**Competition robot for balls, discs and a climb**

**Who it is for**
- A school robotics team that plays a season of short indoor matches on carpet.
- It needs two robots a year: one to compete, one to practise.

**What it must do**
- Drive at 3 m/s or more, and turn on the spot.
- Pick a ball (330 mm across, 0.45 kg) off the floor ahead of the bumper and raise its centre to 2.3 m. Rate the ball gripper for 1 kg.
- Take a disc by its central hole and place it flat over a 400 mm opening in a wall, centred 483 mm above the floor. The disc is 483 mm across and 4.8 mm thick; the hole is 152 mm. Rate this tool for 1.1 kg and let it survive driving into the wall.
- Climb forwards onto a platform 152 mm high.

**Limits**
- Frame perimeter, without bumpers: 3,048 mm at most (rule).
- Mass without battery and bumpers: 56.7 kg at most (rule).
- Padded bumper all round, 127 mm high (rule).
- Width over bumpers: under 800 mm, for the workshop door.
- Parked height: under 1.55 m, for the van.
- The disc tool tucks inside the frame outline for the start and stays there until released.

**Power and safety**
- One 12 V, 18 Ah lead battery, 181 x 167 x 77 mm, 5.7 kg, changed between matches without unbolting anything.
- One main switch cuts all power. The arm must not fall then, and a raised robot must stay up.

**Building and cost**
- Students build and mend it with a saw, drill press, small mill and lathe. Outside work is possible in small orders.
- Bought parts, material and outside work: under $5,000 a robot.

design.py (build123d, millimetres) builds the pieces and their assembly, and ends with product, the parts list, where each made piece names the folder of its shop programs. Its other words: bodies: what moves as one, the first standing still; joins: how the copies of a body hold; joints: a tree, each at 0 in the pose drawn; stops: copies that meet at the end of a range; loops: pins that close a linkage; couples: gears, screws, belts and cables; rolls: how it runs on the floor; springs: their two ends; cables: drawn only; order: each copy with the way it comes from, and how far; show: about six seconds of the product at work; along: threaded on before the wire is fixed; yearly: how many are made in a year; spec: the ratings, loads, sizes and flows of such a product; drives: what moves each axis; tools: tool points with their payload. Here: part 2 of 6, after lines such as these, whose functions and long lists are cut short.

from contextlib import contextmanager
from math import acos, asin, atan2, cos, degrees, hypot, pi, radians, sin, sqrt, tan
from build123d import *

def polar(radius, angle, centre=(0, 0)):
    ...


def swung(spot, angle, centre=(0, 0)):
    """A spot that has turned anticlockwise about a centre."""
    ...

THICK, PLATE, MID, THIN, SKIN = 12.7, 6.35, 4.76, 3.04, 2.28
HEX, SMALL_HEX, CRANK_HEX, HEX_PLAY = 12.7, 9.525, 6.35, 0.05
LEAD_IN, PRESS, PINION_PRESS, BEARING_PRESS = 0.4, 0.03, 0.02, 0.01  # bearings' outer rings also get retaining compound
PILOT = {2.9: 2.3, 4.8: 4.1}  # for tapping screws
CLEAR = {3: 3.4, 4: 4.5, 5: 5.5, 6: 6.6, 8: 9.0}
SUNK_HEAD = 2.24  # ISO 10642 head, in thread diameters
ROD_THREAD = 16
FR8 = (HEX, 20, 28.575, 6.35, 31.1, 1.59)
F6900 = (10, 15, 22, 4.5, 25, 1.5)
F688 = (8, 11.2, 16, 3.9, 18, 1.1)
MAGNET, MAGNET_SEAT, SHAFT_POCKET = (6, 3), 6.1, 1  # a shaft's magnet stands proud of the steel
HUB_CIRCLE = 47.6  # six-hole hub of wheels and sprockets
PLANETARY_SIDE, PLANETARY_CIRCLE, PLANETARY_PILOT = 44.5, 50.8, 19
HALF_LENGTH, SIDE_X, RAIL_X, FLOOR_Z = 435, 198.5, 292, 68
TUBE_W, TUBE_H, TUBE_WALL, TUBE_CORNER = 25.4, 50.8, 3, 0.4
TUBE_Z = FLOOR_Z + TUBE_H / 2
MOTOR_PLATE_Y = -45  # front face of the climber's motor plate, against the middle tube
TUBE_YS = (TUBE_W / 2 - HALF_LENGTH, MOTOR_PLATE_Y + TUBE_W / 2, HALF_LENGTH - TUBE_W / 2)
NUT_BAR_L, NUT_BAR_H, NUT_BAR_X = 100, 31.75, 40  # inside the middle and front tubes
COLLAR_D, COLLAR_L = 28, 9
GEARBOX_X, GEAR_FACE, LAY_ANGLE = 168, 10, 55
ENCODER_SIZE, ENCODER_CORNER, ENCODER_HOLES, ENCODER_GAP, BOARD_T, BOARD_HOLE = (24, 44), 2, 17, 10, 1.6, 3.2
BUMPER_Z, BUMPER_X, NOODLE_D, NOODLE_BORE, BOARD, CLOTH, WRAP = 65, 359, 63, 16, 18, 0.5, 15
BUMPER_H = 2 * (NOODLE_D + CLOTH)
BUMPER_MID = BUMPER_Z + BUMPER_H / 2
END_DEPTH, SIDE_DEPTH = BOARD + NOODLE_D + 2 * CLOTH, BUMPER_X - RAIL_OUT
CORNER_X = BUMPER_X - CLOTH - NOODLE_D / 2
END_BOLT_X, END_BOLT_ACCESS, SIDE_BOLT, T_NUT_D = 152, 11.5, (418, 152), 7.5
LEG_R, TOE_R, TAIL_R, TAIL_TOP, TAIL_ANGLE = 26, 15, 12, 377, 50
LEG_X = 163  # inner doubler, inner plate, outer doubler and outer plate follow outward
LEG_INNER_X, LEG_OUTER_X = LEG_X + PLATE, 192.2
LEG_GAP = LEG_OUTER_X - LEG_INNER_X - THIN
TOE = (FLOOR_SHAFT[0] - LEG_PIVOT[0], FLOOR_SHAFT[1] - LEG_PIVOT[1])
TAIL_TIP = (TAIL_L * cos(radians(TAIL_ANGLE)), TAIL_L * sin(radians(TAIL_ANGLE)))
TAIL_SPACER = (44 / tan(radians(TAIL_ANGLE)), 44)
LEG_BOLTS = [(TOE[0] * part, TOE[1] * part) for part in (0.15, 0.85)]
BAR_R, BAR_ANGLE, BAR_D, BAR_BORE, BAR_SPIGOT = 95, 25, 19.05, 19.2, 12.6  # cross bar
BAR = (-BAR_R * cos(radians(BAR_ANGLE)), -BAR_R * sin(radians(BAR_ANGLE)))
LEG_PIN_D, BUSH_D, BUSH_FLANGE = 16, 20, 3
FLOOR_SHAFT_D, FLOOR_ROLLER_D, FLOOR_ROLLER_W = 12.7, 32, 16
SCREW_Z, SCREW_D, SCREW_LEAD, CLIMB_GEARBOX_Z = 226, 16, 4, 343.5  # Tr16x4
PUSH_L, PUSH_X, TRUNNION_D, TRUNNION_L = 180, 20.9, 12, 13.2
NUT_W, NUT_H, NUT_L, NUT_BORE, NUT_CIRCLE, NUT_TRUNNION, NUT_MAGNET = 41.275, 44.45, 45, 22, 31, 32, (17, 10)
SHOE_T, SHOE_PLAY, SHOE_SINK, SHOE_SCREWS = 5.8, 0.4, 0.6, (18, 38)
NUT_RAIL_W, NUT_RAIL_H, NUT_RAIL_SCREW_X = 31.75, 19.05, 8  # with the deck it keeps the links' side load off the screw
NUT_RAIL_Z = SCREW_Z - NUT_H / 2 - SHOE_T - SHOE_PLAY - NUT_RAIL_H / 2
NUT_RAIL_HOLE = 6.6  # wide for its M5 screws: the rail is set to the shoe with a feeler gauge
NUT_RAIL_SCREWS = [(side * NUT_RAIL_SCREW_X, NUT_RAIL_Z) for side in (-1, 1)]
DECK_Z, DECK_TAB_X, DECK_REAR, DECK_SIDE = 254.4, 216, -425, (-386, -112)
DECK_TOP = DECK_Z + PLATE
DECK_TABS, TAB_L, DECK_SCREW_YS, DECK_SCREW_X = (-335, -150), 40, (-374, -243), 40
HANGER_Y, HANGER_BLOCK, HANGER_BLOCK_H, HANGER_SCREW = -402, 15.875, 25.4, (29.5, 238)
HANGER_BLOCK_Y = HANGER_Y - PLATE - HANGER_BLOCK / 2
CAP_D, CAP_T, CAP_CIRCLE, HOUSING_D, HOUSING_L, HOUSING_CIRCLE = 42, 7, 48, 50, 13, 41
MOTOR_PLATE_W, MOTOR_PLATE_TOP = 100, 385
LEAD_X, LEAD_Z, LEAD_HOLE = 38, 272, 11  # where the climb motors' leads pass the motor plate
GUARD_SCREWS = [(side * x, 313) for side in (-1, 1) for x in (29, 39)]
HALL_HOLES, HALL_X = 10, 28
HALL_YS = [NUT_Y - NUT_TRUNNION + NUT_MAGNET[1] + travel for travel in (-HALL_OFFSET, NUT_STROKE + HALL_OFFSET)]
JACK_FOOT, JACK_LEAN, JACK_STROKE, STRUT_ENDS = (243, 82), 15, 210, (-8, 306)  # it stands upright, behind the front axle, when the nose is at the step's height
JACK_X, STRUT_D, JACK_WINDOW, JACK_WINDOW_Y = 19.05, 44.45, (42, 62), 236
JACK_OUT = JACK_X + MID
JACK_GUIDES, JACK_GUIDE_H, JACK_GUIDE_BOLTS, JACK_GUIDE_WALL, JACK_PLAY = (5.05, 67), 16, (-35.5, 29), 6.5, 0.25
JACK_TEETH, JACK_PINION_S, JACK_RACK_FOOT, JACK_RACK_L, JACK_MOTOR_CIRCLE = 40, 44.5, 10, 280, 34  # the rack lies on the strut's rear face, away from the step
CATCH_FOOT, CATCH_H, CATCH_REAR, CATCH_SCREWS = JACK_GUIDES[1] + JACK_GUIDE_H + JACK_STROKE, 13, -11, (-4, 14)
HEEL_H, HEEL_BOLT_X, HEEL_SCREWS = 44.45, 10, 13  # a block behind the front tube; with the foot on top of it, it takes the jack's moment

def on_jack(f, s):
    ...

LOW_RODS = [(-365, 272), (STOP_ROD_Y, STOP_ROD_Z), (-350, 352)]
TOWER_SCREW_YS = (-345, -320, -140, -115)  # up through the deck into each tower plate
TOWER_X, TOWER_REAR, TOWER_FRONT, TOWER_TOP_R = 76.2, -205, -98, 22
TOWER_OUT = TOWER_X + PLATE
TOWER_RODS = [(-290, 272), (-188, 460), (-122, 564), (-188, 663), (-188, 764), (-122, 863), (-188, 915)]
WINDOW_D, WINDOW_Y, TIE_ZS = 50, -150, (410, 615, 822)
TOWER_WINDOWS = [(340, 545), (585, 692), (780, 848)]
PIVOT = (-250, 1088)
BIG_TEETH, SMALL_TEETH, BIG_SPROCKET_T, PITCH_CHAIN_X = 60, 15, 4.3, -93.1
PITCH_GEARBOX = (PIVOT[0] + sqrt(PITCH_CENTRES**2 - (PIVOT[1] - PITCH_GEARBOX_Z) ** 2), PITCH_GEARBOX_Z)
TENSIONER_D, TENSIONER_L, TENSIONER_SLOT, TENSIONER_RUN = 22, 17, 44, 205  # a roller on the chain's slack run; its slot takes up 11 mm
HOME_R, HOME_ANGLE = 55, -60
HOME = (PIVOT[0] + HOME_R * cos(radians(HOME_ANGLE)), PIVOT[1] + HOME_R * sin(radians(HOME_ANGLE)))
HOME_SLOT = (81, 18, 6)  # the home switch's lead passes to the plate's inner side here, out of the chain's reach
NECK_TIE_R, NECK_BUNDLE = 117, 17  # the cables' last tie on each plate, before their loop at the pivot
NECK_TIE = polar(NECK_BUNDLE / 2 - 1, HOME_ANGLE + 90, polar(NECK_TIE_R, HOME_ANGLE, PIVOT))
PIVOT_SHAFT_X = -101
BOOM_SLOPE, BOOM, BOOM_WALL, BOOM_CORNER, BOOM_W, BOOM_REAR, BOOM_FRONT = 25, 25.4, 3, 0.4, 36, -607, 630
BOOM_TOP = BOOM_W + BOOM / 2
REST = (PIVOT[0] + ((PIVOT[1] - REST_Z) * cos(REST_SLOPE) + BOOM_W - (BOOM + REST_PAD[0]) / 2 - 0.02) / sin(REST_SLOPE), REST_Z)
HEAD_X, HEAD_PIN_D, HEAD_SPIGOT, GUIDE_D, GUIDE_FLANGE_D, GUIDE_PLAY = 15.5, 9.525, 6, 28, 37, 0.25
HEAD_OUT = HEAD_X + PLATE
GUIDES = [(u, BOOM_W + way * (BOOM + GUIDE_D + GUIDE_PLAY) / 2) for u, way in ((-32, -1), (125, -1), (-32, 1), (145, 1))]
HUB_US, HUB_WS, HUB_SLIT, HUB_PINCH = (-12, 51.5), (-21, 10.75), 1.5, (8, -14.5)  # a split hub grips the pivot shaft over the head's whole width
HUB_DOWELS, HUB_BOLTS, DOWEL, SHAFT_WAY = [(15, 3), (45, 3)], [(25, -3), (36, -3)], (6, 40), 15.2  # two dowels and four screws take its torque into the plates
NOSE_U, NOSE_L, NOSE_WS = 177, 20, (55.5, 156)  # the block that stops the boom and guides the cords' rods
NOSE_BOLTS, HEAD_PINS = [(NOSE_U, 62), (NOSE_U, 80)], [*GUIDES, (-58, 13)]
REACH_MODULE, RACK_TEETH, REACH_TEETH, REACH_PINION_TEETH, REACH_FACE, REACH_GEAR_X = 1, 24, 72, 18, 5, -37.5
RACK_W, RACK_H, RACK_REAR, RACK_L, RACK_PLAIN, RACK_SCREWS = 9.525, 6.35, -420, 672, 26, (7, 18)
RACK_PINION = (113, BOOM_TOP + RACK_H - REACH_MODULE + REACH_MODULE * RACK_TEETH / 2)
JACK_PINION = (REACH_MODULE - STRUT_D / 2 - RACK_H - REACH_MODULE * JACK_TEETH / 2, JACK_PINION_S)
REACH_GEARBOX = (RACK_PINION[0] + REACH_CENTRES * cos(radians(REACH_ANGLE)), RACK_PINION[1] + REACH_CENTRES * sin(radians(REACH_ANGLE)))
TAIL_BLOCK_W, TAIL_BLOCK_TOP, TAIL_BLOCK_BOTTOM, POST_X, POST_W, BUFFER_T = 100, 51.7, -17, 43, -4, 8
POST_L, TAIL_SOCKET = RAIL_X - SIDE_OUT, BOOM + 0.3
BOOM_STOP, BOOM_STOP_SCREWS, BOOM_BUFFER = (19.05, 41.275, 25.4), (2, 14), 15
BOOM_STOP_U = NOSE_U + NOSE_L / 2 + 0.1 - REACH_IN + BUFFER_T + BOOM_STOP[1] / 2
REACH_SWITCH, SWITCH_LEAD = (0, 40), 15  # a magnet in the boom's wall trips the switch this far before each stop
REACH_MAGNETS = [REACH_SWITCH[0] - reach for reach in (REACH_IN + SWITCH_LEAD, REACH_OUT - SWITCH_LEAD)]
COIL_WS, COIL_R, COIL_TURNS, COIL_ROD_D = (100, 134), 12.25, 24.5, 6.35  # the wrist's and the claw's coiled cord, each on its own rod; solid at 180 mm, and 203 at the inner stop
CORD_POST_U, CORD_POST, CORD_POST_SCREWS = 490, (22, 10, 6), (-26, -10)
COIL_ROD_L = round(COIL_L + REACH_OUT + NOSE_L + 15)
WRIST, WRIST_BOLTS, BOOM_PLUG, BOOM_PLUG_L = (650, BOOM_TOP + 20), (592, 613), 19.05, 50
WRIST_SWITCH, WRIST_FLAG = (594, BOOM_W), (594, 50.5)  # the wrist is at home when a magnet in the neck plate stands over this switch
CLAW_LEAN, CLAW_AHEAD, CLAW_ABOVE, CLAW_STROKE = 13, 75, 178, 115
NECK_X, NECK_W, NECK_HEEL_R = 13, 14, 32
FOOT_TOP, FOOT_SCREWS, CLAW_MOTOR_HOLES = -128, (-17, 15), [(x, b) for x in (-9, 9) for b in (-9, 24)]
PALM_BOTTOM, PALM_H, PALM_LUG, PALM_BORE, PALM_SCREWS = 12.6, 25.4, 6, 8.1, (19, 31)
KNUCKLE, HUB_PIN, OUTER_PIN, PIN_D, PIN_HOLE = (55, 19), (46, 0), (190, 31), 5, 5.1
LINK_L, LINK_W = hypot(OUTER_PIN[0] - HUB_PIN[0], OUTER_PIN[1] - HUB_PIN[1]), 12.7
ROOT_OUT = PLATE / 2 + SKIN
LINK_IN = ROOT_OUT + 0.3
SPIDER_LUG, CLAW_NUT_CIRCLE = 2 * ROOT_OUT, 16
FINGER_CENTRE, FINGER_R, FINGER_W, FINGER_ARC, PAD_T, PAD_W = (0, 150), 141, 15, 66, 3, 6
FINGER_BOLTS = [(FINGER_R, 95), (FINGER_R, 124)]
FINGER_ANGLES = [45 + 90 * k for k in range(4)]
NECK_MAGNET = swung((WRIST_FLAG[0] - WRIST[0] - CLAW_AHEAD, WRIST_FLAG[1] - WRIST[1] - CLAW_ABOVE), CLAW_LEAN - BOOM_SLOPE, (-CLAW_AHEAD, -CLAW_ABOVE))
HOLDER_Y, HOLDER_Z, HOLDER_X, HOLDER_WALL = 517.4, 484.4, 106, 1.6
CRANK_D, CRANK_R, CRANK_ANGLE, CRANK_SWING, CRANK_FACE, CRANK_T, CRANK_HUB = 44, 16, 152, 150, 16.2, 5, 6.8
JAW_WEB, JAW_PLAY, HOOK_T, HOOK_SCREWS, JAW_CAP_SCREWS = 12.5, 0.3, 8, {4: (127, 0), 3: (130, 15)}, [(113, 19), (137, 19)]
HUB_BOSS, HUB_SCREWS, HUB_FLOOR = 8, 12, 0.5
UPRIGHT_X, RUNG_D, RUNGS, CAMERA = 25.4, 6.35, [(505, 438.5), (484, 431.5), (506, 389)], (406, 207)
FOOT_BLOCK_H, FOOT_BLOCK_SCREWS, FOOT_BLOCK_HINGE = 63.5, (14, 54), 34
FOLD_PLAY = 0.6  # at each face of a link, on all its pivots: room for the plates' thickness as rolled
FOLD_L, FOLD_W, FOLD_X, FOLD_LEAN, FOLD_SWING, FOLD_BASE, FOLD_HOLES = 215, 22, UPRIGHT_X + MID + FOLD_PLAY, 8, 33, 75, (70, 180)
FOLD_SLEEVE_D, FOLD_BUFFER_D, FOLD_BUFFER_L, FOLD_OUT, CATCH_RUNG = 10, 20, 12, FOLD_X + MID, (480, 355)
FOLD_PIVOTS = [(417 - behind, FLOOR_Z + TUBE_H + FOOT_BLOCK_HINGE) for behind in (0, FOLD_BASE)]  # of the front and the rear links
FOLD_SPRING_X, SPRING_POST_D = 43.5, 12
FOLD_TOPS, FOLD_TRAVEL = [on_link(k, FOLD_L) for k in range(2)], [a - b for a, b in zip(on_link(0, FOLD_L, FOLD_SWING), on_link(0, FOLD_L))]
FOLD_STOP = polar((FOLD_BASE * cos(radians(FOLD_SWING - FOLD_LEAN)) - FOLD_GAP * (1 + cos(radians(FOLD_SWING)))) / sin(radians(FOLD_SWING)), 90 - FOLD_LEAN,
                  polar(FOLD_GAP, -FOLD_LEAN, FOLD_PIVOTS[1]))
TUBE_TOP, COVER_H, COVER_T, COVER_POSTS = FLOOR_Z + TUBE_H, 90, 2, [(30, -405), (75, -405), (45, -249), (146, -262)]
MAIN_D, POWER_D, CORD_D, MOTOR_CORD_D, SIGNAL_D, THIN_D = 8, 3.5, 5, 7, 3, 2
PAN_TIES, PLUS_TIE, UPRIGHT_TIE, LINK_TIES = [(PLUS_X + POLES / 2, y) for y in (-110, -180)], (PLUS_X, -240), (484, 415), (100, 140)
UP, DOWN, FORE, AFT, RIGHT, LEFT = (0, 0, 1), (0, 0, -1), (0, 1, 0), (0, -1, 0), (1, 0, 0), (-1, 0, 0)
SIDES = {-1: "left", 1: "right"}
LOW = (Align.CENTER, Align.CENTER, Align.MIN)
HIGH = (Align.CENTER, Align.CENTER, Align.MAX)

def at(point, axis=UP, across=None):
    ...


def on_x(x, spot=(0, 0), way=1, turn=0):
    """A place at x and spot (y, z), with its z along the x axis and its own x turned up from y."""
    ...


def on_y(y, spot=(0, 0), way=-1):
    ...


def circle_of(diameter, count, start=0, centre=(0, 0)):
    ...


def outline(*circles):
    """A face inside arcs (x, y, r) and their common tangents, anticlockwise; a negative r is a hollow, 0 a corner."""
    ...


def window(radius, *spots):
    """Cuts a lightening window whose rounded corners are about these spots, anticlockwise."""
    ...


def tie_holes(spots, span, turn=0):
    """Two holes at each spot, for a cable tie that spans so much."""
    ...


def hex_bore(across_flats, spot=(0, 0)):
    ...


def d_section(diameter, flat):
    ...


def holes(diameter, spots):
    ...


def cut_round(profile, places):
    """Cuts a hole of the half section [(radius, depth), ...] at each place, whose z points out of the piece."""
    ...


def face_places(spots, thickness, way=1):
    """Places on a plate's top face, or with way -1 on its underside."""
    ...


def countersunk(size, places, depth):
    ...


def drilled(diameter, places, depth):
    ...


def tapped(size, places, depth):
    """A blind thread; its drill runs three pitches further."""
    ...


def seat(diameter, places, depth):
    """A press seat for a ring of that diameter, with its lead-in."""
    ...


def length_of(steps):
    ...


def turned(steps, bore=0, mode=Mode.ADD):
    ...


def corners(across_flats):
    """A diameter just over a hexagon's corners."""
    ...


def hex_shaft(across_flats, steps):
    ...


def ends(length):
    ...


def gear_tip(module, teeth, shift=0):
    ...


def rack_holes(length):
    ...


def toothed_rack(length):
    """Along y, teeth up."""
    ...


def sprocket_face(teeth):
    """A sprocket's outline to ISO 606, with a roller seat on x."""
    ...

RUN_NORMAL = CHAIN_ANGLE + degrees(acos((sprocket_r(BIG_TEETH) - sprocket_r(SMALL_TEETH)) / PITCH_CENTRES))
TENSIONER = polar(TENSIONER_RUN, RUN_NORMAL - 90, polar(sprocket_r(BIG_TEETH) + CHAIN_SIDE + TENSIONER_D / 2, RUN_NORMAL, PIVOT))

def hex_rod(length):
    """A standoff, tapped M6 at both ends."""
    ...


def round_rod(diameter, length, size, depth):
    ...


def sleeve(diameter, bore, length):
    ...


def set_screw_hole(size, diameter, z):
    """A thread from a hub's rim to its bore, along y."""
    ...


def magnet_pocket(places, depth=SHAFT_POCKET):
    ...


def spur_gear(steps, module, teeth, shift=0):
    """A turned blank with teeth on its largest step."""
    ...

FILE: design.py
def make_encoder_board():
    """The sensor chip lies on the underside, over the shaft's magnet."""
    with BuildPart() as board:
        with BuildSketch():
            RectangleRounded(*ENCODER_SIZE, ENCODER_CORNER)
        extrude(amount=BOARD_T)
        holes(BOARD_HOLE, circle_of(2 * ENCODER_HOLES, 2, 90))
    return board.part


# ================================================================ bumpers: each is built along x, its back on y = 0 and its face toward -y
SIDE_NOODLE_FLAT = SIDE_DEPTH - 2 * CLOTH - BOARD - NOODLE_D / 2
END_NOODLE_L = 2 * CORNER_X - NOODLE_D
END_T_NUTS = [(side * END_BOLT_X, TUBE_Z - BUMPER_MID) for side in SIDES]
SIDE_T_NUTS = [(side * SIDE_BOLT[0], SIDE_BOLT[1] - BUMPER_MID) for side in SIDES]


def bumper_board(half_length, t_nuts):
    with BuildPart() as board:
        with Locations((0, -CLOTH - BOARD / 2, 0)):
            Box(2 * half_length, BOARD, 2 * NOODLE_D)
        drilled(T_NUT_D, [on_y(-CLOTH - BOARD, spot) for spot in t_nuts], BOARD)
    return board.part


def make_end_board():
    return bumper_board(CORNER_X, END_T_NUTS)


def make_side_board():
    return bumper_board(HALF_LENGTH, SIDE_T_NUTS)


def noodle(length):
    with BuildPart() as foam:
        Cylinder(NOODLE_D / 2, length)
        Hole(NOODLE_BORE / 2)
    return foam.part


def make_end_foam():
    return noodle(END_NOODLE_L)


def make_corner_foam():
    return noodle(NOODLE_D)


def make_side_foam():  # a solid D-section, as deep as the room between the outer rails and the bumper's width allows
    with BuildPart() as foam:
        with BuildSketch():
            add(d_section(NOODLE_D, SIDE_NOODLE_FLAT))
        extrude(amount=HALF_LENGTH, both=True)
    return foam.part


def end_pad(inset, back):
    """The end bumper's rounded body, that much under its cloth, as far back as y = back."""
    with BuildPart() as pad:
        with Locations((0, inset - END_DEPTH, 0)):
            Box(2 * (BUMPER_X - inset), END_DEPTH - inset + back, BUMPER_H - 2 * inset, align=(Align.CENTER, Align.MIN, Align.CENTER))
        fillet(pad.edges() - pad.edges().group_by(Axis.Y)[-1], NOODLE_D / 2 + CLOTH - inset)
    return pad.part


def cover_mouth():
    """What the cloth's lap leaves open at the back."""
    with BuildSketch(Plane.XZ) as mouth:
        RectangleRounded(2 * (BUMPER_X - WRAP), BUMPER_H - 2 * WRAP, NOODLE_D / 2 + CLOTH - WRAP)
    return mouth.sketch


def make_end_cover():
    with BuildPart() as cover:
        add(end_pad(0, 0))
        add(end_pad(CLOTH, -CLOTH), mode=Mode.SUBTRACT)
        extrude(cover_mouth(), amount=CLOTH, both=True, mode=Mode.SUBTRACT)
    return cover.part


def make_side_cover():
    with BuildPart() as cover:
        with BuildSketch(Plane.YZ):
            face, top = NOODLE_D / 2 + CLOTH - SIDE_DEPTH, NOODLE_D / 2
            back, edge = -2 * CLOTH, BUMPER_H / 2 - 2 * CLOTH
            for skin, mode in ((CLOTH, Mode.ADD), (0, Mode.SUBTRACT)):
                add(outline((face, -top, top + skin), (back, -edge, CLOTH + skin), (back, edge, CLOTH + skin), (face, top, top + skin)), mode=mode)
            Rectangle(4 * CLOTH, BUMPER_H - 2 * WRAP, mode=Mode.SUBTRACT)
        extrude(amount=HALF_LENGTH, both=True)
    return cover.part


# ================================================================ climber: the legs are built about their pivot
FLOOR_ROLLER_STEPS = [(18, 1.5), (FLOOR_ROLLER_D, FLOOR_ROLLER_W), (18, 1.5)]
FLOOR_ROLLER_BORE = 12.9
BAR_STEPS = [(BAR_SPIGOT, LEG_OUTER_X - PLATE - LEG_X), (BAR_D, 2 * LEG_X), (BAR_SPIGOT, LEG_OUTER_X - PLATE - LEG_X)]
LEG_PIN_STEPS = [(24, 3), (LEG_PIN_D - 0.04, SIDE_X - LEG_X + BUSH_FLANGE + 0.2)]
LEG_SPACER = (9.525, CLEAR[4], LEG_GAP - PLATE)
TAIL_SPACER_ROD = (9.525, LEG_GAP, 5, LEG_GAP)
FLOOR_SHAFT_ROD = (FLOOR_SHAFT_D, 2 * LEG_OUTER_X, 6, ROD_THREAD)
TRUNNION = (TRUNNION_D - 0.05, 8.2, TRUNNION_L)
HOUSING_STEPS, HOUSING_BORES = [(HOUSING_D, HOUSING_L)], [(32 - BEARING_PRESS, 10), (24, HOUSING_L)]  # 6201 bearing


def leg_plate(bar_hole, toe_hole):
    with BuildPart() as plate:
        with BuildSketch():
            add(outline((0, 0, LEG_R), (*TOE, TOE_R)))
            add(outline((0, 0, LEG_R), (*TAIL_TIP, TAIL_R)))
        extrude(amount=THIN)
        holes(BUSH_D - PRESS, [(0, 0)])
        holes(CLEAR[4], LEG_BOLTS)
        holes(CLEAR[5], [TAIL_SPACER])
        holes(bar_hole, [BAR])
        holes(toe_hole, [TOE])
    return plate.part


def make_inner_leg_plate():
    return leg_plate(BAR_SPIGOT + 0.2, FLOOR_SHAFT_D + 0.2)


def make_outer_leg_plate():
    return leg_plate(CLEAR[5], CLEAR[6])


def make_inner_doubler():
    with BuildPart() as plate:
        with BuildSketch():
            add(outline((0, 0, LEG_R), (*TOE, TOE_R)))
        extrude(amount=PLATE)
        holes(BUSH_D - PRESS, [(0, 0)])
        holes(4, LEG_BOLTS)
        holes(BAR_SPIGOT + 0.2, [BAR])
        holes(FLOOR_SHAFT_D + 0.2, [TOE])
    return plate.part


def make_outer_doubler():
    with BuildPart() as plate:
        with BuildSketch():
            add(outline((0, 0, LEG_R), (*LEG_BOLTS[1], TOE_R)))
        extrude(amount=PLATE)
        holes(BUSH_D - PRESS, [(0, 0)])
        holes(CLEAR[4], LEG_BOLTS)
        holes(CLEAR[5], [BAR])
    return plate.part


def make_leg_spacer():
    return sleeve(*LEG_SPACER)


def make_tail_spacer():
    return round_rod(*TAIL_SPACER_ROD)


def make_leg_pin():
    with BuildPart() as pin:
        turned(LEG_PIN_STEPS)
        tapped(8, [at((0, 0, length_of(LEG_PIN_STEPS)))], 17)
    return pin.part


def make_floor_shaft():
    return round_rod(*FLOOR_SHAFT_ROD)


def make_floor_roller():
    with BuildPart() as roller:
        turned(FLOOR_ROLLER_STEPS, FLOOR_ROLLER_BORE)
    return roller.part


def make_cross_bar():
    with BuildPart() as bar:
        turned(BAR_STEPS)
        tapped(5, ends(length_of(BAR_STEPS)), 13)
    return bar.part


def make_push_link():
    with BuildPart() as link:
        with BuildSketch():
            add(outline((0, 0, 14), (PUSH_L, 0, 17.5)))
        extrude(amount=THICK)
        holes(TRUNNION_D, [(0, 0)])
        holes(BAR_BORE, [(PUSH_L, 0)])
    return link.part


def make_trunnion():
    return sleeve(*TRUNNION)


def make_nut_block():
    """Along z from the face that the nut's flange bears on; y is up."""
    with BuildPart() as block:
        Box(NUT_W, NUT_H, NUT_L, align=HIGH)
        holes(NUT_BORE, [(0, 0)])
        tapped(4, face_places(circle_of(NUT_CIRCLE, 4, 45), 0), 10)
        drilled(8, [at((side * NUT_W / 2, 0, -NUT_TRUNNION), (side, 0, 0)) for side in SIDES], NUT_W / 2)
        drilled(4, [at((0, way * NUT_H / 2, -z), (0, way, 0)) for way in (-1, 1) for z in SHOE_SCREWS], NUT_H / 2)
        magnet_pocket([at((NUT_W / 2, NUT_MAGNET[0], -NUT_MAGNET[1]), RIGHT)], MAGNET[1])
    return block.part


def make_nut_shoe():  # one slides under the deck and one on the rail
    with BuildPart() as shoe:
        with BuildSketch():
            with Locations((0, NUT_L / 2)):
                RectangleRounded(NUT_W, NUT_L, 3)
        extrude(amount=SHOE_T)
        mouth, shank = SUNK_HEAD * 4 / 2 + SHOE_SINK, CLEAR[4] / 2  # the heads lie under the sliding face
        cut_round([(mouth, 0), (shank, mouth - shank), (shank, SHOE_T)], face_places([(0, y) for y in SHOE_SCREWS], SHOE_T))
    return shoe.part


def make_nut_rail():
    with BuildPart() as rail:
        with Locations((0, HANGER_Y, NUT_RAIL_Z)):
            Box(NUT_RAIL_W, MOTOR_PLATE_Y - PLATE - HANGER_Y, NUT_RAIL_H, align=(Align.CENTER, Align.MIN, Align.CENTER))
        tapped(5, [on_y(y, spot, way) for y, way in ((HANGER_Y, -1), (MOTOR_PLATE_Y - PLATE, 1)) for spot in NUT_RAIL_SCREWS], 12)
    return rail.part


def make_deck():
    with BuildPart() as deck:
        with BuildSketch():
            front = MOTOR_PLATE_Y - PLATE
            half = [(MOTOR_PLATE_W / 2, DECK_REAR), (62, DECK_SIDE[0]), *[(SIDE_X, y) for y in DECK_SIDE], (120, DECK_SIDE[1]), (MOTOR_PLATE_W / 2, -60), (MOTOR_PLATE_W / 2, front)]
            Polygon(*half, *[(-x, y) for x, y in reversed(half)], align=None)
            with Locations(*[(0, y) for y in DECK_TABS]):
                RectangleRounded(2 * DECK_TAB_X, TAB_L, 3)
            with Locations(*[(side * 138, sum(DECK_TABS) / 2) for side in SIDES]):
                RectangleRounded(86, 130, 15, mode=Mode.SUBTRACT)  # the strips from tab to tab carry the tower's heel and toe
            with Locations(*[(side * 54, sum(DECK_TABS) / 2) for side in SIDES]):
                SlotOverall(130, 28, rotation=90, mode=Mode.SUBTRACT)
        extrude(amount=PLATE)
        countersunk(4, face_places([(side * (TOWER_X + PLATE / 2), y) for side in SIDES for y in TOWER_SCREW_YS], PLATE, -1), PLATE)
        countersunk(5, face_places([(side * HANGER_SCREW[0], HANGER_BLOCK_Y) for side in SIDES], PLATE), PLATE)
        holes(3, [spot for y in HALL_YS for spot in circle_of(2 * HALL_HOLES, 2, 90, (HALL_X, y))])
        tapped(3, [on_x(side * SIDE_X, (y, PLATE / 2), side) for side in SIDES for y in DECK_SCREW_YS], 8)
        tapped(3, [on_y(front, (side * DECK_SCREW_X, PLATE / 2), 1) for side in SIDES], 8)
    return deck.part


def make_hanger():
    with BuildPart() as hanger:
        with BuildSketch():
            x, top = HANGER_SCREW[0] + HANGER_BLOCK / 2, DECK_Z - 0.2
            half = [(17, NUT_RAIL_Z - NUT_RAIL_H / 2), (17, 195), (28, 210), (28, DECK_Z - HANGER_BLOCK_H), (x, DECK_Z - HANGER_BLOCK_H), (x, top)]
            Polygon(*half, *[(-x, z) for x, z in reversed(half)], align=None)
            fillet(vertices(), 2)
        extrude(amount=PLATE)
        seat(F6900[2], face_places([(0, SCREW_Z)], PLATE), PLATE)
        holes(3, circle_of(CAP_CIRCLE, 3, 90, (0, SCREW_Z)))
        holes(5, [(side * HANGER_SCREW[0], HANGER_SCREW[1]) for side in SIDES])
        holes(NUT_RAIL_HOLE, NUT_RAIL_SCREWS)
    return hanger.part


def make_hanger_block():
    with BuildPart() as block:
        Box(HANGER_BLOCK, HANGER_BLOCK, HANGER_BLOCK_H, align=HIGH)
        drilled(5.8, [on_y(-HANGER_BLOCK / 2, (0, HANGER_SCREW[1] - DECK_Z))], HANGER_BLOCK)  # ISO 273 coarse, to line the bearing up
        drilled(5, [at((0, 0, 0))], DECK_Z - HANGER_SCREW[1])
    return block.part


def make_screw_cap():
    with BuildPart() as cap:
        with BuildSketch():
            add(outline(*[(*spot, 4) for spot in circle_of(CAP_CIRCLE, 3, 90)]))
            Circle(CAP_D / 2)
        extrude(amount=CAP_T)
        drilled(F6900[4] + 0.4, [at((0, 0, 0), DOWN)], F6900[5] + 0.1)
        drilled(F6900[1] + 2, [at((0, 0, 0), DOWN)], 5)
        holes(CLEAR[3], circle_of(CAP_CIRCLE, 3, 90))
    return cap.part


def make_motor_plate():
    with BuildPart() as plate:
        with BuildSketch():
            with Locations((0, (MOTOR_PLATE_TOP + FLOOR_Z + 2) / 2)):
                RectangleRounded(MOTOR_PLATE_W, MOTOR_PLATE_TOP - FLOOR_Z - 2, 1.5)
            with Locations((0, 148)):
                RectangleRounded(60, 56, 12, mode=Mode.SUBTRACT)
        extrude(amount=PLATE)
        holes(CLEAR[6], [(side * NUT_BAR_X, TUBE_Z) for side in SIDES])
        holes(NUT_RAIL_HOLE, NUT_RAIL_SCREWS)
        holes(26, [(0, SCREW_Z)])
        holes(4, circle_of(HOUSING_CIRCLE, 3, 90, (0, SCREW_Z)))
        holes(PLANETARY_PILOT + 0.2, [(0, CLIMB_GEARBOX_Z)])
        holes(CLEAR[5], circle_of(PLANETARY_CIRCLE, 2, 135, (0, CLIMB_GEARBOX_Z)))
        holes(CLEAR[3], GUARD_SCREWS)
        holes(LEAD_HOLE, [(side * LEAD_X, LEAD_Z) for side in SIDES])
        countersunk(3, face_places([(side * DECK_SCREW_X, DECK_Z + PLATE / 2) for side in SIDES], PLATE, -1), PLATE)
    return plate.part


def make_thrust_housing():
    with BuildPart() as housing:
        turned(HOUSING_STEPS, HOUSING_BORES[1][0])
        seat(32, [at((0, 0, 0), DOWN)], HOUSING_BORES[0][1])
        holes(CLEAR[4], circle_of(HOUSING_CIRCLE, 3, -90))
    return housing.part


def make_belt_guard():
    """Its rim is on z = 0, and its face toward -z."""
    depth, wall, room = 55, 2, HOUSING_D / 2 + 1
    with BuildPart() as guard:
        with BuildSketch():
            add(outline((0, SCREW_Z, room + wall), (0, CLIMB_GEARBOX_Z + 8, room + wall)))
            with Locations((0, GUARD_SCREWS[0][1])):
                RectangleRounded(2 * GUARD_SCREWS[-1][0] + 10, 10, 4)
        extrude(amount=-depth)
        with BuildSketch():
            add(outline((0, SCREW_Z, room), (0, CLIMB_GEARBOX_Z + 8, room)))
        extrude(amount=wall - depth, mode=Mode.SUBTRACT)
        drilled(PILOT[2.9], face_places(GUARD_SCREWS, 0), 12)
    return guard.part


# ================================================================ front jack: the strut is built along z, which is s
JACK_AXLE_ROD = (FLOOR_SHAFT_D, TUBE_W - 2 * TUBE_WALL - 0.1, 6, ROD_THREAD)
JACK_GEAR_STEPS = [(19, JACK_X - GEAR_FACE / 2 - 0.3), (gear_tip(REACH_MODULE, JACK_TEETH), GEAR_FACE), (14, JACK_X - GEAR_FACE / 2 - F688[5] - 0.3)]
JACK_BOLTS = [on_jack(f, s + JACK_GUIDE_H / 2) for s in JACK_GUIDES for f in JACK_GUIDE_BOLTS]
JACK_MOTOR_SCREWS, JACK_SET_Z = circle_of(JACK_MOTOR_CIRCLE, 3, 0), 7
HEEL_Y = TUBE_YS[2] - TUBE_W
FOOT_SCREW_SPOTS = [*[(TUBE_YS[2], TUBE_TOP + z) for z in FOOT_BLOCK_SCREWS], *[(HEEL_Y, TUBE_Z + way * HEEL_SCREWS) for way in (-1, 1)]]


def make_jack_strut():
    with BuildPart() as strut:
        with BuildSketch(Plane.XY.offset(STRUT_ENDS[0])):
            RectangleRounded(TUBE_W, STRUT_D, TUBE_CORNER)
            Rectangle(TUBE_W - 2 * TUBE_WALL, STRUT_D - 2 * TUBE_WALL, mode=Mode.SUBTRACT)
        extrude(amount=STRUT_ENDS[1] - STRUT_ENDS[0])
        drilled(6.1, [on_x(side * TUBE_W / 2, (0, 0), side) for side in SIDES], TUBE_WALL)
        drilled(3, [on_y(-STRUT_D / 2, (0, JACK_RACK_FOOT + s)) for s in rack_holes(JACK_RACK_L)], TUBE_WALL)
        drilled(3, [on_x(side * TUBE_W / 2, (f, CATCH_FOOT + CATCH_H / 2), side) for side in SIDES for f in CATCH_SCREWS], TUBE_WALL)
    return strut.part


def make_jack_rack():
    return toothed_rack(JACK_RACK_L)


def make_jack_axle():
    return round_rod(*JACK_AXLE_ROD)


def make_jack_pinion():
    with BuildPart() as gear:
        spur_gear(JACK_GEAR_STEPS, REACH_MODULE, JACK_TEETH)
        hex_bore(SMALL_HEX)
        set_screw_hole(4, JACK_GEAR_STEPS[0][0], JACK_SET_Z)
    return gear.part

def make_jack_guide():
    rear, front = JACK_GUIDE_BOLTS[0] - JACK_GUIDE_WALL, JACK_GUIDE_BOLTS[1] + JACK_GUIDE_WALL
    with BuildPart() as guide:
        with BuildSketch():
            with Locations((0, (rear + front) / 2)):
                RectangleRounded(2 * JACK_X, front - rear, 2)
            Rectangle(TUBE_W + 2 * JACK_PLAY, STRUT_D + 2 * JACK_PLAY, mode=Mode.SUBTRACT)
            with Locations((0, -STRUT_D / 2)):
                Rectangle(RACK_W + 2, 2 * (RACK_H + 1), mode=Mode.SUBTRACT)  # room for the rack
        extrude(amount=JACK_GUIDE_H)
        drilled(CLEAR[4], [on_x(JACK_X, (f, JACK_GUIDE_H / 2)) for f in JACK_GUIDE_BOLTS], 2 * JACK_X)
    return guide.part


def jack_catch(side):
    """In (f, s). Its foot is the jack's stop on the upper guide, and its tooth holds the disc holder folded."""
    f, _ = swung([a + b - c for a, b, c in zip(CATCH_RUNG, FOLD_TRAVEL, JACK_FOOT)], JACK_LEAN)
    tooth, point, top = f + RUNG_D / 2 + 0.3, CATCH_FOOT - 7, CATCH_FOOT + CATCH_H
    with BuildPart() as catch:
        with BuildSketch():
            Polygon((CATCH_REAR, CATCH_FOOT), (tooth, CATCH_FOOT), (tooth, point), (tooth + 2, point), (tooth + 7, CATCH_FOOT - 2), (tooth + 7, top - 5), (tooth, top), (CATCH_REAR, top), align=None)
            fillet(vertices(), 1)
        extrude(amount=THIN)
        countersunk(3, face_places([(f, CATCH_FOOT + CATCH_H / 2) for f in CATCH_SCREWS], THIN, side), THIN)  # flush, for the holder's pivot screws pass over them
    return catch.part


def make_jack_catch():
    return jack_catch(1)


def make_left_jack_catch():
    return jack_catch(-1)


def jack_plate(side):
    """Its heel lies on the heel block behind the front tube, and its toe on the upright foot."""
    heel, toe, tube_top = HALF_LENGTH - TUBE_W - 0.3, HALF_LENGTH - 1, TUBE_TOP + 0.3
    with BuildPart() as plate:
        with BuildSketch():
            add(outline((*on_jack(*JACK_PINION), 22.5), (*JACK_BOLTS[0], 9), (*JACK_BOLTS[1], 9), (heel - 3, TUBE_Z - HEEL_H / 2 + 3, 3), (heel, tube_top, 0), (toe, tube_top, 0),
                        (toe - 8, 185, 8), (*CAMERA, 12), (*FOLD_STOP, 9), (*JACK_BOLTS[2], 9)))
            window(8, *[on_jack(f, s) for f, s in ((-8, 34), (22, 34), (22, 56), (-8, 56))])
            window(8, (304, 103), (366, 98), (366, 124), (310, 124))
            window(8, (372, 152), (390, 152), (390, 176), (372, 176))
        extrude(amount=MID)
        holes(CLEAR[6], [*FOLD_PIVOTS, FOLD_STOP])
        countersunk(5, face_places(FOOT_SCREW_SPOTS, MID, side), MID)
        countersunk(4, face_places([CAMERA], MID, side), MID)
    return plate.part


def make_left_jack_plate():
    with BuildPart() as plate:
        add(jack_plate(-1))
        holes(4, JACK_BOLTS)
        holes(16.5, [on_jack(*JACK_PINION)])
        countersunk(4, face_places([on_jack(JACK_PINION[0] + f, JACK_PINION[1] + s) for f, s in JACK_MOTOR_SCREWS], MID), MID)
    return plate.part


def make_right_jack_plate():
    with BuildPart() as plate:
        add(jack_plate(1))
        countersunk(4, face_places(JACK_BOLTS, MID), MID)
        seat(F688[2], face_places([on_jack(*JACK_PINION)], MID, -1), MID)
    return plate.part


def make_jack_post():
    return hex_rod(2 * JACK_X)


def make_jack_heel():
    with BuildPart() as block:
        Box(2 * JACK_X, TUBE_W, HEEL_H)
        drilled(CLEAR[6], [on_y(-TUBE_W / 2, (side * HEEL_BOLT_X, 0)) for side in SIDES], TUBE_W)
        drilled(5, [on_x(JACK_X, (0, way * HEEL_SCREWS)) for way in (-1, 1)], 2 * JACK_X)
    return block.part


# ================================================================ tower and pitch drive
PIVOT_JOURNAL_X = TOWER_OUT - F6900[3] - 0.05
SPROCKET_HUB_X = -TOWER_OUT - FR8[5] - 0.05
PIVOT_SHAFT_STEPS = [(corners(HEX), PIVOT_JOURNAL_X - PIVOT_SHAFT_X), (F6900[0], F6900[5] + F6900[3] + 0.1), (8, 1.1), (F6900[0], 2.35)]  # DIN 6799 groove
SPROCKET_HUB_STEPS = [(19, 0.6), (60, SPROCKET_HUB_X - 0.6 - PITCH_CHAIN_X - BIG_SPROCKET_T / 2), (COLLAR_D, PITCH_CHAIN_X + BIG_SPROCKET_T / 2 - PIVOT_SHAFT_X)]
SPROCKET_SET_Z = length_of(SPROCKET_HUB_STEPS) - 3.6
HOME_MAGNET = polar(HOME_R, HOME_ANGLE + BOOM_SLOPE)
TENSIONER_ROLLER, TENSIONER_SLEEVE = (TENSIONER_D, 12.1, TENSIONER_L), (11.95, CLEAR[6], TENSIONER_L + 0.4)


def tower_plate():
    with BuildPart() as plate:
        with BuildSketch():
            add(outline((-378, DECK_TOP + 8, 8), (TOWER_FRONT - 8, DECK_TOP + 8, 8), (TOWER_FRONT + 30, 850, -30), (*REST, 11), (-85, 990, -50), (*PIVOT, TOWER_TOP_R),
                        (TOWER_REAR - 60, 955, -60), (TOWER_REAR - 50, 432, -50), (*LOW_RODS[2], 22)))
            for low, high in TOWER_WINDOWS:
                with Locations((WINDOW_Y, (low + high) / 2)):
                    SlotOverall(high - low, WINDOW_D, rotation=90, mode=Mode.SUBTRACT)
            window(10, (-335, 305), (-215, 305), (-215, 348), (-325, 345))
        extrude(amount=PLATE)
        tapped(4, [on_y(DECK_TOP, (y, PLATE / 2)) for y in TOWER_SCREW_YS], 15)
        tie_holes([NECK_TIE], NECK_BUNDLE, HOME_ANGLE + 90)
    return plate.part


def make_left_tower_plate():
    with BuildPart() as plate:
        add(tower_plate())
        countersunk(6, face_places([*TOWER_RODS, REST], PLATE, -1), PLATE)
        countersunk(6, face_places(LOW_RODS, PLATE), PLATE)
        seat(FR8[2], face_places([PIVOT], PLATE, -1), PLATE)
        holes(PLANETARY_PILOT + 0.2, [PITCH_GEARBOX])
        countersunk(5, face_places(circle_of(PLANETARY_CIRCLE, 2, 0, PITCH_GEARBOX), PLATE, -1), PLATE)
        with BuildSketch():
            with Locations(polar(-TENSIONER_SLOT / 2, RUN_NORMAL, TENSIONER)):
                SlotCenterToCenter(TENSIONER_SLOT, CLEAR[6], rotation=RUN_NORMAL)
            with Locations(polar(HOME_SLOT[0], HOME_ANGLE, PIVOT)):
                SlotOverall(*HOME_SLOT[1:], rotation=HOME_ANGLE)
        extrude(amount=PLATE, mode=Mode.SUBTRACT)
        holes(3, circle_of(2 * HALL_HOLES, 2, HOME_ANGLE, HOME))
    return plate.part


def make_right_tower_plate():
    with BuildPart() as plate:
        add(tower_plate())
        countersunk(6, face_places([*TOWER_RODS, REST], PLATE), PLATE)
        countersunk(6, face_places(LOW_RODS, PLATE, -1), PLATE)
        seat(F6900[2], face_places([PIVOT], PLATE), PLATE)
        holes(3, circle_of(2 * ENCODER_HOLES, 2, 0, PIVOT))
    return plate.part


def make_pivot_shaft():
    with BuildPart() as shaft:
        hex_shaft(HEX, PIVOT_SHAFT_STEPS)
        magnet_pocket([at((0, 0, length_of(PIVOT_SHAFT_STEPS)))])
    return shaft.part


def make_big_sprocket():
    with BuildPart() as sprocket:
        with BuildSketch():
            add(sprocket_face(BIG_TEETH))
        extrude(amount=BIG_SPROCKET_T)
        holes(COLLAR_D + 0.2, [(0, 0)])
        holes(CLEAR[5], circle_of(HUB_CIRCLE, 6))
        holes(36, circle_of(2 * HOME_R, 6, HOME_ANGLE + BOOM_SLOPE + 30))
        holes(MAGNET_SEAT, [HOME_MAGNET])
    return sprocket.part


def make_sprocket_hub():
    with BuildPart() as hub:
        turned(SPROCKET_HUB_STEPS)
        hex_bore(HEX)
        holes(5, circle_of(HUB_CIRCLE, 6))
        set_screw_hole(4, COLLAR_D, SPROCKET_SET_Z)
    return hub.part


def make_tensioner():
    return sleeve(*TENSIONER_ROLLER)


def make_tensioner_sleeve():
    return sleeve(*TENSIONER_SLEEVE)


# ================================================================ head and boom
HEAD_PIN_STEPS = [(HEAD_SPIGOT - 0.03, 4), (HEAD_PIN_D, 2 * HEAD_X), (HEAD_SPIGOT - 0.03, 4)]
GUIDE_STEPS = [(GUIDE_FLANGE_D, 2.6), (GUIDE_D, 7.5), (14.5, 10.6), (GUIDE_D, 7.5), (GUIDE_FLANGE_D, 2.6)]  # the waist clears the rack
GUIDE_BORE = 9.7
COIL_ROD = (COIL_ROD_D, COIL_ROD_L, 4, 12)
PINION_SEAT = 2 * (HEAD_X - F688[5]) - 0.1
PINION_SHAFT_STEPS = [(F688[0], -REACH_GEAR_X - PINION_SEAT / 2), (corners(SMALL_HEX), PINION_SEAT), (F688[0], HEAD_OUT - PINION_SEAT / 2 - 0.5)]
SHAFT_FLAT, SHAFT_FLAT_L = 3.5, 15
D_BORE = (F688[0] + 0.04, SHAFT_FLAT + 0.02)
RACK_PINION_STEPS = [(14, (PINION_SEAT - GEAR_FACE - 0.2) / 2), (gear_tip(REACH_MODULE, RACK_TEETH), GEAR_FACE), (14, (PINION_SEAT - GEAR_FACE - 0.2) / 2)]
REACH_GEAR_STEPS = [(gear_tip(REACH_MODULE, REACH_TEETH), REACH_FACE), (20, 10)]
REACH_PINION_STEPS = [(gear_tip(REACH_MODULE, REACH_PINION_TEETH), REACH_FACE), (15, 10)]
REACH_SET_Z = REACH_FACE + 5


def head_plate():
    with BuildPart() as plate:
        with BuildSketch():
            add(outline((0, 0, 18), (*GUIDES[1], 12), (*NOSE_BOLTS[0], 10), (*NOSE_BOLTS[1], 10), (*REACH_GEARBOX, 32), (*GUIDES[2], 15), (*HEAD_PINS[4], 8)))
            with Locations((58, 27)):
                SlotOverall(70, 30, mode=Mode.SUBTRACT)
        extrude(amount=PLATE)
        holes(SHAFT_WAY, [(0, 0)])
        holes(DOWEL[0], HUB_DOWELS)
        holes(CLEAR[5], HUB_BOLTS)
        holes(HEAD_SPIGOT, HEAD_PINS)
        holes(CLEAR[4], NOSE_BOLTS)
    return plate.part


def make_left_head_plate():
    with BuildPart() as plate:
        add(head_plate())
        seat(F688[2], face_places([RACK_PINION, REACH_GEARBOX], PLATE), PLATE)
        holes(CLEAR[5], circle_of(PLANETARY_CIRCLE, 2, 45, REACH_GEARBOX))  # the key reaches the gearbox's screws through these
    return plate.part


def make_right_head_plate():
    with BuildPart() as plate:
        add(head_plate())
        seat(F688[2], face_places([RACK_PINION], PLATE, -1), PLATE)
        holes(PLANETARY_PILOT + 0.2, [REACH_GEARBOX])
        holes(3, circle_of(2 * HALL_HOLES, 2, 0, REACH_SWITCH))
        countersunk(5, face_places(circle_of(PLANETARY_CIRCLE, 2, 45, REACH_GEARBOX), PLATE, -1), PLATE)
    return plate.part


def make_head_hub():
    """In (u, w, x), from its left face. Two screws draw the slit shut, which takes the play out of the hexagon."""
    (rear, front), (bottom, top) = HUB_US, HUB_WS
    pinches = lambda u: [at((u, HUB_PINCH[1], HEAD_X + side * HUB_PINCH[0]), LEFT) for side in SIDES]
    with BuildPart() as hub:
        with Locations((rear, bottom, 0)):
            Box(front - rear, top - bottom, 2 * HEAD_X, align=Align.MIN)
        hex_bore(HEX)
        Box(HUB_SLIT, -bottom, 2 * HEAD_X, align=(Align.CENTER, Align.MAX, Align.MIN), mode=Mode.SUBTRACT)
        holes(DOWEL[0] - BEARING_PRESS, HUB_DOWELS)
        holes(5, HUB_BOLTS)
        drilled(CLEAR[5], pinches(rear), -rear)
        tapped(5, pinches(HUB_SLIT / 2), 14)
    return hub.part


def make_head_pin():
    with BuildPart() as pin:
        turned(HEAD_PIN_STEPS)
        tapped(4, ends(length_of(HEAD_PIN_STEPS)), 15)
    return pin.part


def cord_ways(u, length, way):
    """Holes along the boom for the two cords, above their rods or with way -1 below them."""
    drilled(MOTOR_CORD_D + 0.4, [on_y(u, (0, w + way * COIL_R)) for w in COIL_WS], length)


def make_nose_block():
    """In (x, u, w); two bolts clamp it between the head plates."""
    rear = NOSE_U - NOSE_L / 2
    with BuildPart() as block:
        with Locations((0, NOSE_U, NOSE_WS[0])):
            Box(2 * HEAD_X, NOSE_L, NOSE_WS[1] - NOSE_WS[0], align=LOW)
        chamfer(block.edges().filter_by(Axis.Y).group_by(Axis.Z)[-1], 6)
        drilled(CLEAR[4], [on_x(HEAD_X, spot) for spot in NOSE_BOLTS], 2 * HEAD_X)
        drilled(COIL_ROD_D + 0.65, [on_y(rear, (0, w)) for w in COIL_WS], NOSE_L)
        cord_ways(rear, NOSE_L, 1)
    return block.part


def make_cord_post():
    """In (x, u, w), from its rear face."""
    (width, post, foot), heel, top = CORD_POST, CORD_POST_SCREWS[0] - 6, COIL_WS[1] + COIL_R + MOTOR_CORD_D / 2
    with BuildPart() as bracket:
        with BuildSketch(Plane.YZ):
            Polygon((heel, BOOM_TOP), (post, BOOM_TOP), (post, top), (0, top), (0, BOOM_TOP + foot + 4), (-4, BOOM_TOP + foot), (heel, BOOM_TOP + foot), align=None)
        extrude(amount=width / 2, both=True)
        holes(CLEAR[4], [(0, u, BOOM_TOP + foot) for u in CORD_POST_SCREWS])
        drilled(CLEAR[4], [on_y(0, (0, w)) for w in COIL_WS], post)
        cord_ways(0, post, -1)
    return bracket.part


def make_cord_rod():
    with BuildPart() as rod:
        Cylinder(COIL_ROD_D / 2, COIL_ROD_L, align=LOW)
        tapped(COIL_ROD[2], [at((0, 0, COIL_ROD_L))], COIL_ROD[3])
    return rod.part


def make_guide_roller():
    with BuildPart() as roller:
        turned(GUIDE_STEPS, GUIDE_BORE)
    return roller.part


def make_pinion_shaft():
    with BuildPart() as shaft:
        hex_shaft(SMALL_HEX, PINION_SHAFT_STEPS)
        with Locations((0, SHAFT_FLAT, 0)):
            Box(10, 2, SHAFT_FLAT_L, align=(Align.CENTER, Align.MIN, Align.MIN), mode=Mode.SUBTRACT)
    return shaft.part


def make_rack_pinion():
    with BuildPart() as gear:
        spur_gear(RACK_PINION_STEPS, REACH_MODULE, RACK_TEETH)
        hex_bore(SMALL_HEX)
    return gear.part


def reach_wheel(steps, teeth):
    with BuildPart() as gear:
        spur_gear(steps, REACH_MODULE, teeth)
        extrude(d_section(*D_BORE), amount=length_of(steps), mode=Mode.SUBTRACT)
        set_screw_hole(4, steps[1][0], REACH_SET_Z)
    return gear.part


def make_reach_gear():
    return reach_wheel(REACH_GEAR_STEPS, REACH_TEETH)


def make_reach_pinion():
    return reach_wheel(REACH_PINION_STEPS, REACH_PINION_TEETH)


def make_boom():
    """Along y, which is u."""
    with BuildPart() as boom:
        with BuildSketch(Plane.XZ.offset(-BOOM_FRONT)):
            RectangleRounded(BOOM, BOOM, BOOM_CORNER)
            Rectangle(BOOM - 2 * BOOM_WALL, BOOM - 2 * BOOM_WALL, mode=Mode.SUBTRACT)
        extrude(amount=BOOM_FRONT - BOOM_REAR)
        top = lambda *us: [at((0, u, BOOM / 2)) for u in us]
        drilled(CLEAR[4], top(BOOM_REAR + THICK / 2), BOOM)
        drilled(CLEAR[6], top(*WRIST_BOLTS), BOOM)
        drilled(3, top(*[RACK_REAR + u for u in rack_holes(RACK_L)]), BOOM_WALL)
        drilled(5, top(*[BOOM_STOP_U + u for u in BOOM_STOP_SCREWS]), BOOM_WALL)
        drilled(4, top(*[CORD_POST_U + u for u in CORD_POST_SCREWS]), BOOM_WALL)
        drilled(MAGNET_SEAT, [on_x(BOOM / 2, (u, REACH_SWITCH[1] - BOOM_W)) for u in REACH_MAGNETS], BOOM_WALL)
        drilled(3, [on_x(-BOOM / 2, spot, -1) for spot in circle_of(2 * HALL_HOLES, 2, 0, (WRIST_SWITCH[0], 0))], BOOM_WALL)
    return boom.part


def make_rack():
    return toothed_rack(RACK_L)


def make_boom_plug():  # carries the wrist bolts' clamping load
    with BuildPart() as plug:
        Box(BOOM_PLUG, BOOM_PLUG_L, BOOM_PLUG, align=(Align.CENTER, Align.MAX, Align.MIN))
        holes(CLEAR[6], [(0, u - BOOM_FRONT) for u in WRIST_BOLTS])
        tips = circle_of(2 * HALL_HOLES, 2, 0, (WRIST_SWITCH[0] - BOOM_FRONT, BOOM_PLUG / 2))
        drilled(CLEAR[3], [on_x(-BOOM_PLUG / 2, spot, -1) for spot in tips], 4)  # room for the tips of the wrist switch's screws
    return plug.part


def make_boom_stop():
    with BuildPart() as block:
        Box(*BOOM_STOP, align=LOW)
        holes(CLEAR[5], [(0, u) for u in BOOM_STOP_SCREWS])
        tapped(6, [on_y(-BOOM_STOP[1] / 2, (0, BOOM_BUFFER))], 12)
    return block.part


def make_tail_block():
    """Its y is w, and its top face looks to the rear."""
    with BuildPart() as block:
        with BuildSketch():
            with Locations((0, (TAIL_BLOCK_TOP + TAIL_BLOCK_BOTTOM) / 2)):
                RectangleRounded(TAIL_BLOCK_W, TAIL_BLOCK_TOP - TAIL_BLOCK_BOTTOM, 1)
            with Locations((0, BOOM_W)):
                RectangleRounded(TAIL_SOCKET, TAIL_SOCKET, BOOM_CORNER, mode=Mode.SUBTRACT)
        extrude(amount=THICK)
        holes(CLEAR[6], [(side * POST_X, POST_W) for side in SIDES])
        countersunk(4, [at((0, TAIL_BLOCK_TOP, THICK / 2), FORE)], TAIL_BLOCK_TOP - BOOM_W)
        tapped(4, [at((0, BOOM_W - BOOM / 2, THICK / 2), FORE)], 14)
    return block.part


# ================================================================ claw
KNUCKLE_GRIP, LINK_GRIP = 2 * ROOT_OUT + 0.6, 2 * (LINK_IN + THIN) + 0.6
ROOT_SPACER = (9.525, PIN_HOLE, PLATE)


def pin_steps(grip):
    return [(7.938, 1.5), (PIN_D, grip), (4, 0.8), (PIN_D, 1.5)]  # DIN 6799 groove


def make_neck_plate():
    half, foot = NECK_W / 2, FOOT_TOP - THICK
    with BuildPart() as plate:
        with BuildSketch():
            add(outline((-CLAW_AHEAD, -CLAW_ABOVE, NECK_HEEL_R), (-16, foot - 8, -8), (19, foot + 3, 3), (19, FOOT_TOP - 3, 3), (half + 3, FOOT_TOP + 3, -3),
                        (half - 2, PALM_BOTTOM + PALM_H - 2, 2), (2 - half, PALM_BOTTOM + PALM_H - 2, 2), (-half - 3, FOOT_TOP + 3, -3), (-40, FOOT_TOP - 30, 30)))
            add(outline((-CLAW_AHEAD, -CLAW_ABOVE, 20), (*NECK_MAGNET, 7)))
        extrude(amount=MID)
        holes(MAGNET_SEAT, [NECK_MAGNET])
        hex_bore(HEX, (-CLAW_AHEAD, -CLAW_ABOVE))
        holes(CLEAR[4], [*[(b, FOOT_TOP - THICK / 2) for b in FOOT_SCREWS], *[(0, a) for a in PALM_SCREWS]])
    return plate.part


def make_neck_foot():
    with BuildPart() as block:
        with BuildSketch():
            with Locations((0, 3.5)):
                RectangleRounded(2 * NECK_X, 53, 1)
        extrude(amount=THICK)
        holes(10, [(0, 0)])
        countersunk(3, face_places(CLAW_MOTOR_HOLES, THICK), THICK)
        drilled(4, [on_x(NECK_X, (b, THICK / 2)) for b in FOOT_SCREWS], 2 * NECK_X)
    return block.part


def lug_holes(radius, z, width):
    places = [Rot(0, 0, angle) * at((radius, width / 2, z), FORE) for angle in FINGER_ANGLES]
    drilled(PIN_HOLE, places, width)


def make_palm():
    with BuildPart() as palm:
        with BuildSketch() as star:
            Rectangle(2 * NECK_X, 2 * NECK_X)
            for angle in FINGER_ANGLES[:2]:
                Rectangle(2 * KNUCKLE[0] + 13, PALM_LUG, rotation=angle)
            fillet(star.vertices().filter_by(lambda v: hypot(v.X, v.Y) < 2 * NECK_X), 3.3)
        extrude(amount=PALM_H)
        holes(PALM_BORE, [(0, 0)])
        lug_holes(KNUCKLE[0], KNUCKLE[1] - PALM_BOTTOM, PALM_LUG)
        drilled(4, [on_x(NECK_X, (0, a - PALM_BOTTOM)) for a in PALM_SCREWS], 2 * NECK_X)
    return palm.part


def make_spider():
    with BuildPart() as spider:
        with BuildSketch() as star:
            Rectangle(2 * NECK_X, 2 * NECK_X)
            for angle in FINGER_ANGLES[:2]:
                Rectangle(2 * HUB_PIN[0] + 13, SPIDER_LUG, rotation=angle)
            with Locations(*[(side * (NECK_X + 7.3), 0) for side in SIDES]):
                RectangleRounded(20, NECK_W + 0.6, 2.5, mode=Mode.SUBTRACT)  # these forks ride on the neck plates
            fillet(star.vertices().filter_by(lambda v: abs(abs(v.Y) - NECK_X) < 0.01), 2.5)
        extrude(amount=THICK)
        holes(10.3, [(0, 0)])
        holes(3, circle_of(CLAW_NUT_CIRCLE, 2, 90))
        lug_holes(HUB_PIN[0], THICK / 2, SPIDER_LUG)
    return spider.part


def make_finger_root():
    with BuildPart() as plate:
        with BuildSketch():
            add(outline((*KNUCKLE, 9), (*OUTER_PIN, 8), (246, 122, -95), (147, 137, 4), (131, 137, 4), (-2, 168, -130)))
        extrude(amount=SKIN)
        holes(PIN_HOLE, [KNUCKLE, OUTER_PIN])
        holes(CLEAR[4], FINGER_BOLTS)
    return plate.part


def make_finger():
    with BuildPart() as finger:
        with BuildSketch():
            with BuildLine() as spine:
                Line(FINGER_BOLTS[0], polar(FINGER_R, 0, FINGER_CENTRE))
                CenterArc(FINGER_CENTRE, FINGER_R, 0, FINGER_ARC)
                offset(amount=FINGER_W / 2)
            make_face()
        extrude(amount=PLATE)
        holes(CLEAR[4], FINGER_BOLTS)
    return finger.part


def make_finger_pad():
    inner = FINGER_R - FINGER_W / 2
    with BuildPart() as pad:
        with BuildSketch():
            with Locations(FINGER_CENTRE):
                Circle(inner)
                Circle(inner - PAD_T, mode=Mode.SUBTRACT)
            Polygon(FINGER_CENTRE, polar(2 * inner, 4, FINGER_CENTRE), polar(2 * inner, FINGER_ARC, FINGER_CENTRE), align=None, mode=Mode.INTERSECT)
        extrude(amount=PAD_W)
    return pad.part


def make_claw_link():
    with BuildPart() as link:
        with BuildSketch():
            add(outline((0, 0, LINK_W / 2), (LINK_L, 0, LINK_W / 2)))
        extrude(amount=THIN)
        holes(PIN_HOLE, [(0, 0), (LINK_L, 0)])
    return link.part


def make_root_spacer():
    return sleeve(*ROOT_SPACER)


def clevis_pin(grip):
    with BuildPart() as pin:
        turned(pin_steps(grip))
    return pin.part


def make_knuckle_pin():
    return clevis_pin(KNUCKLE_GRIP)


def make_link_pin():
    return clevis_pin(LINK_GRIP)


# ================================================================ disc holder
RUNG_ROD = (RUNG_D, 2 * UPRIGHT_X, 3, 9)
CRANK_STEPS = [(13, CRANK_HUB), (CRANK_D, CRANK_T)]
HUB_BLOCK_SCREWS = [(HOLDER_Y + THICK / 2, HOLDER_Z + way * HUB_SCREWS) for way in (-1, 1)]
SLEEVE_STEPS = {name: [(FOLD_SLEEVE_D - 0.08, FOLD_OUT + FOLD_PLAY - face), (15, head)] for name, face, head in (("Fold sleeve", JACK_OUT, 2), ("Link sleeve", UPRIGHT_X + MID, 1.2))}
FOLD_SPACER, LINK_ROD = (16, FOLD_SLEEVE_D + 0.1, FOLD_X - JACK_OUT - FOLD_PLAY), (9.525, 2 * FOLD_X, 5, 14)
SPRING_POST_STEPS = [(SPRING_POST_D, FOLD_SPRING_X - FOLD_OUT - 1.5), (9.6, 3), (SPRING_POST_D, 3)]  # the spring's hook lies in the groove
JAW_TOP = TUBE_H / 2 + JAW_PLAY


def make_upright():
    """Below the hub block its front edge stands back, so that the rim of the disc's hole passes it."""
    rear, front, floor, top = HOLDER_Y - TUBE_W - 0.3, HOLDER_Y + 0.3, HOLDER_Z - TUBE_H / 2 - 0.3, 505
    with BuildPart() as upright:
        with BuildSketch():
            add(outline((*FOLD_TOPS[1], FOLD_W / 2), (*CATCH_RUNG, 9), (*RUNGS[2], 10), (536, 438, -20), (528, 472, 8), (531, top - 5, 5), (front + 2, top - 2, 2), (front, floor, 0),
                        (rear, floor, 0), (rear - 2, top - 2, 2), (481, top - 5, 5), (446, 465, -30)))
            window(7, (432, 389), (480, 385), (480, 391), (456, 405))
        extrude(amount=MID)
        holes(CLEAR[6], FOLD_TOPS)
        holes(CLEAR[3], [*RUNGS, CATCH_RUNG])
        holes(CLEAR[4], HUB_BLOCK_SCREWS)
        tie_holes([UPRIGHT_TIE], CORD_D, 90)
    return upright.part


def make_upright_foot():
    with BuildPart() as block:
        Box(2 * JACK_X, TUBE_W, FOOT_BLOCK_H, align=LOW)
        holes(CLEAR[8], [(0, 0)])
        drilled(5, [on_x(JACK_X, (0, z)) for z in FOOT_BLOCK_SCREWS], 2 * JACK_X)
        drilled(6, [on_x(JACK_X, (FOLD_PIVOTS[0][0] - TUBE_YS[2], FOOT_BLOCK_HINGE))], 2 * JACK_X)
    return block.part
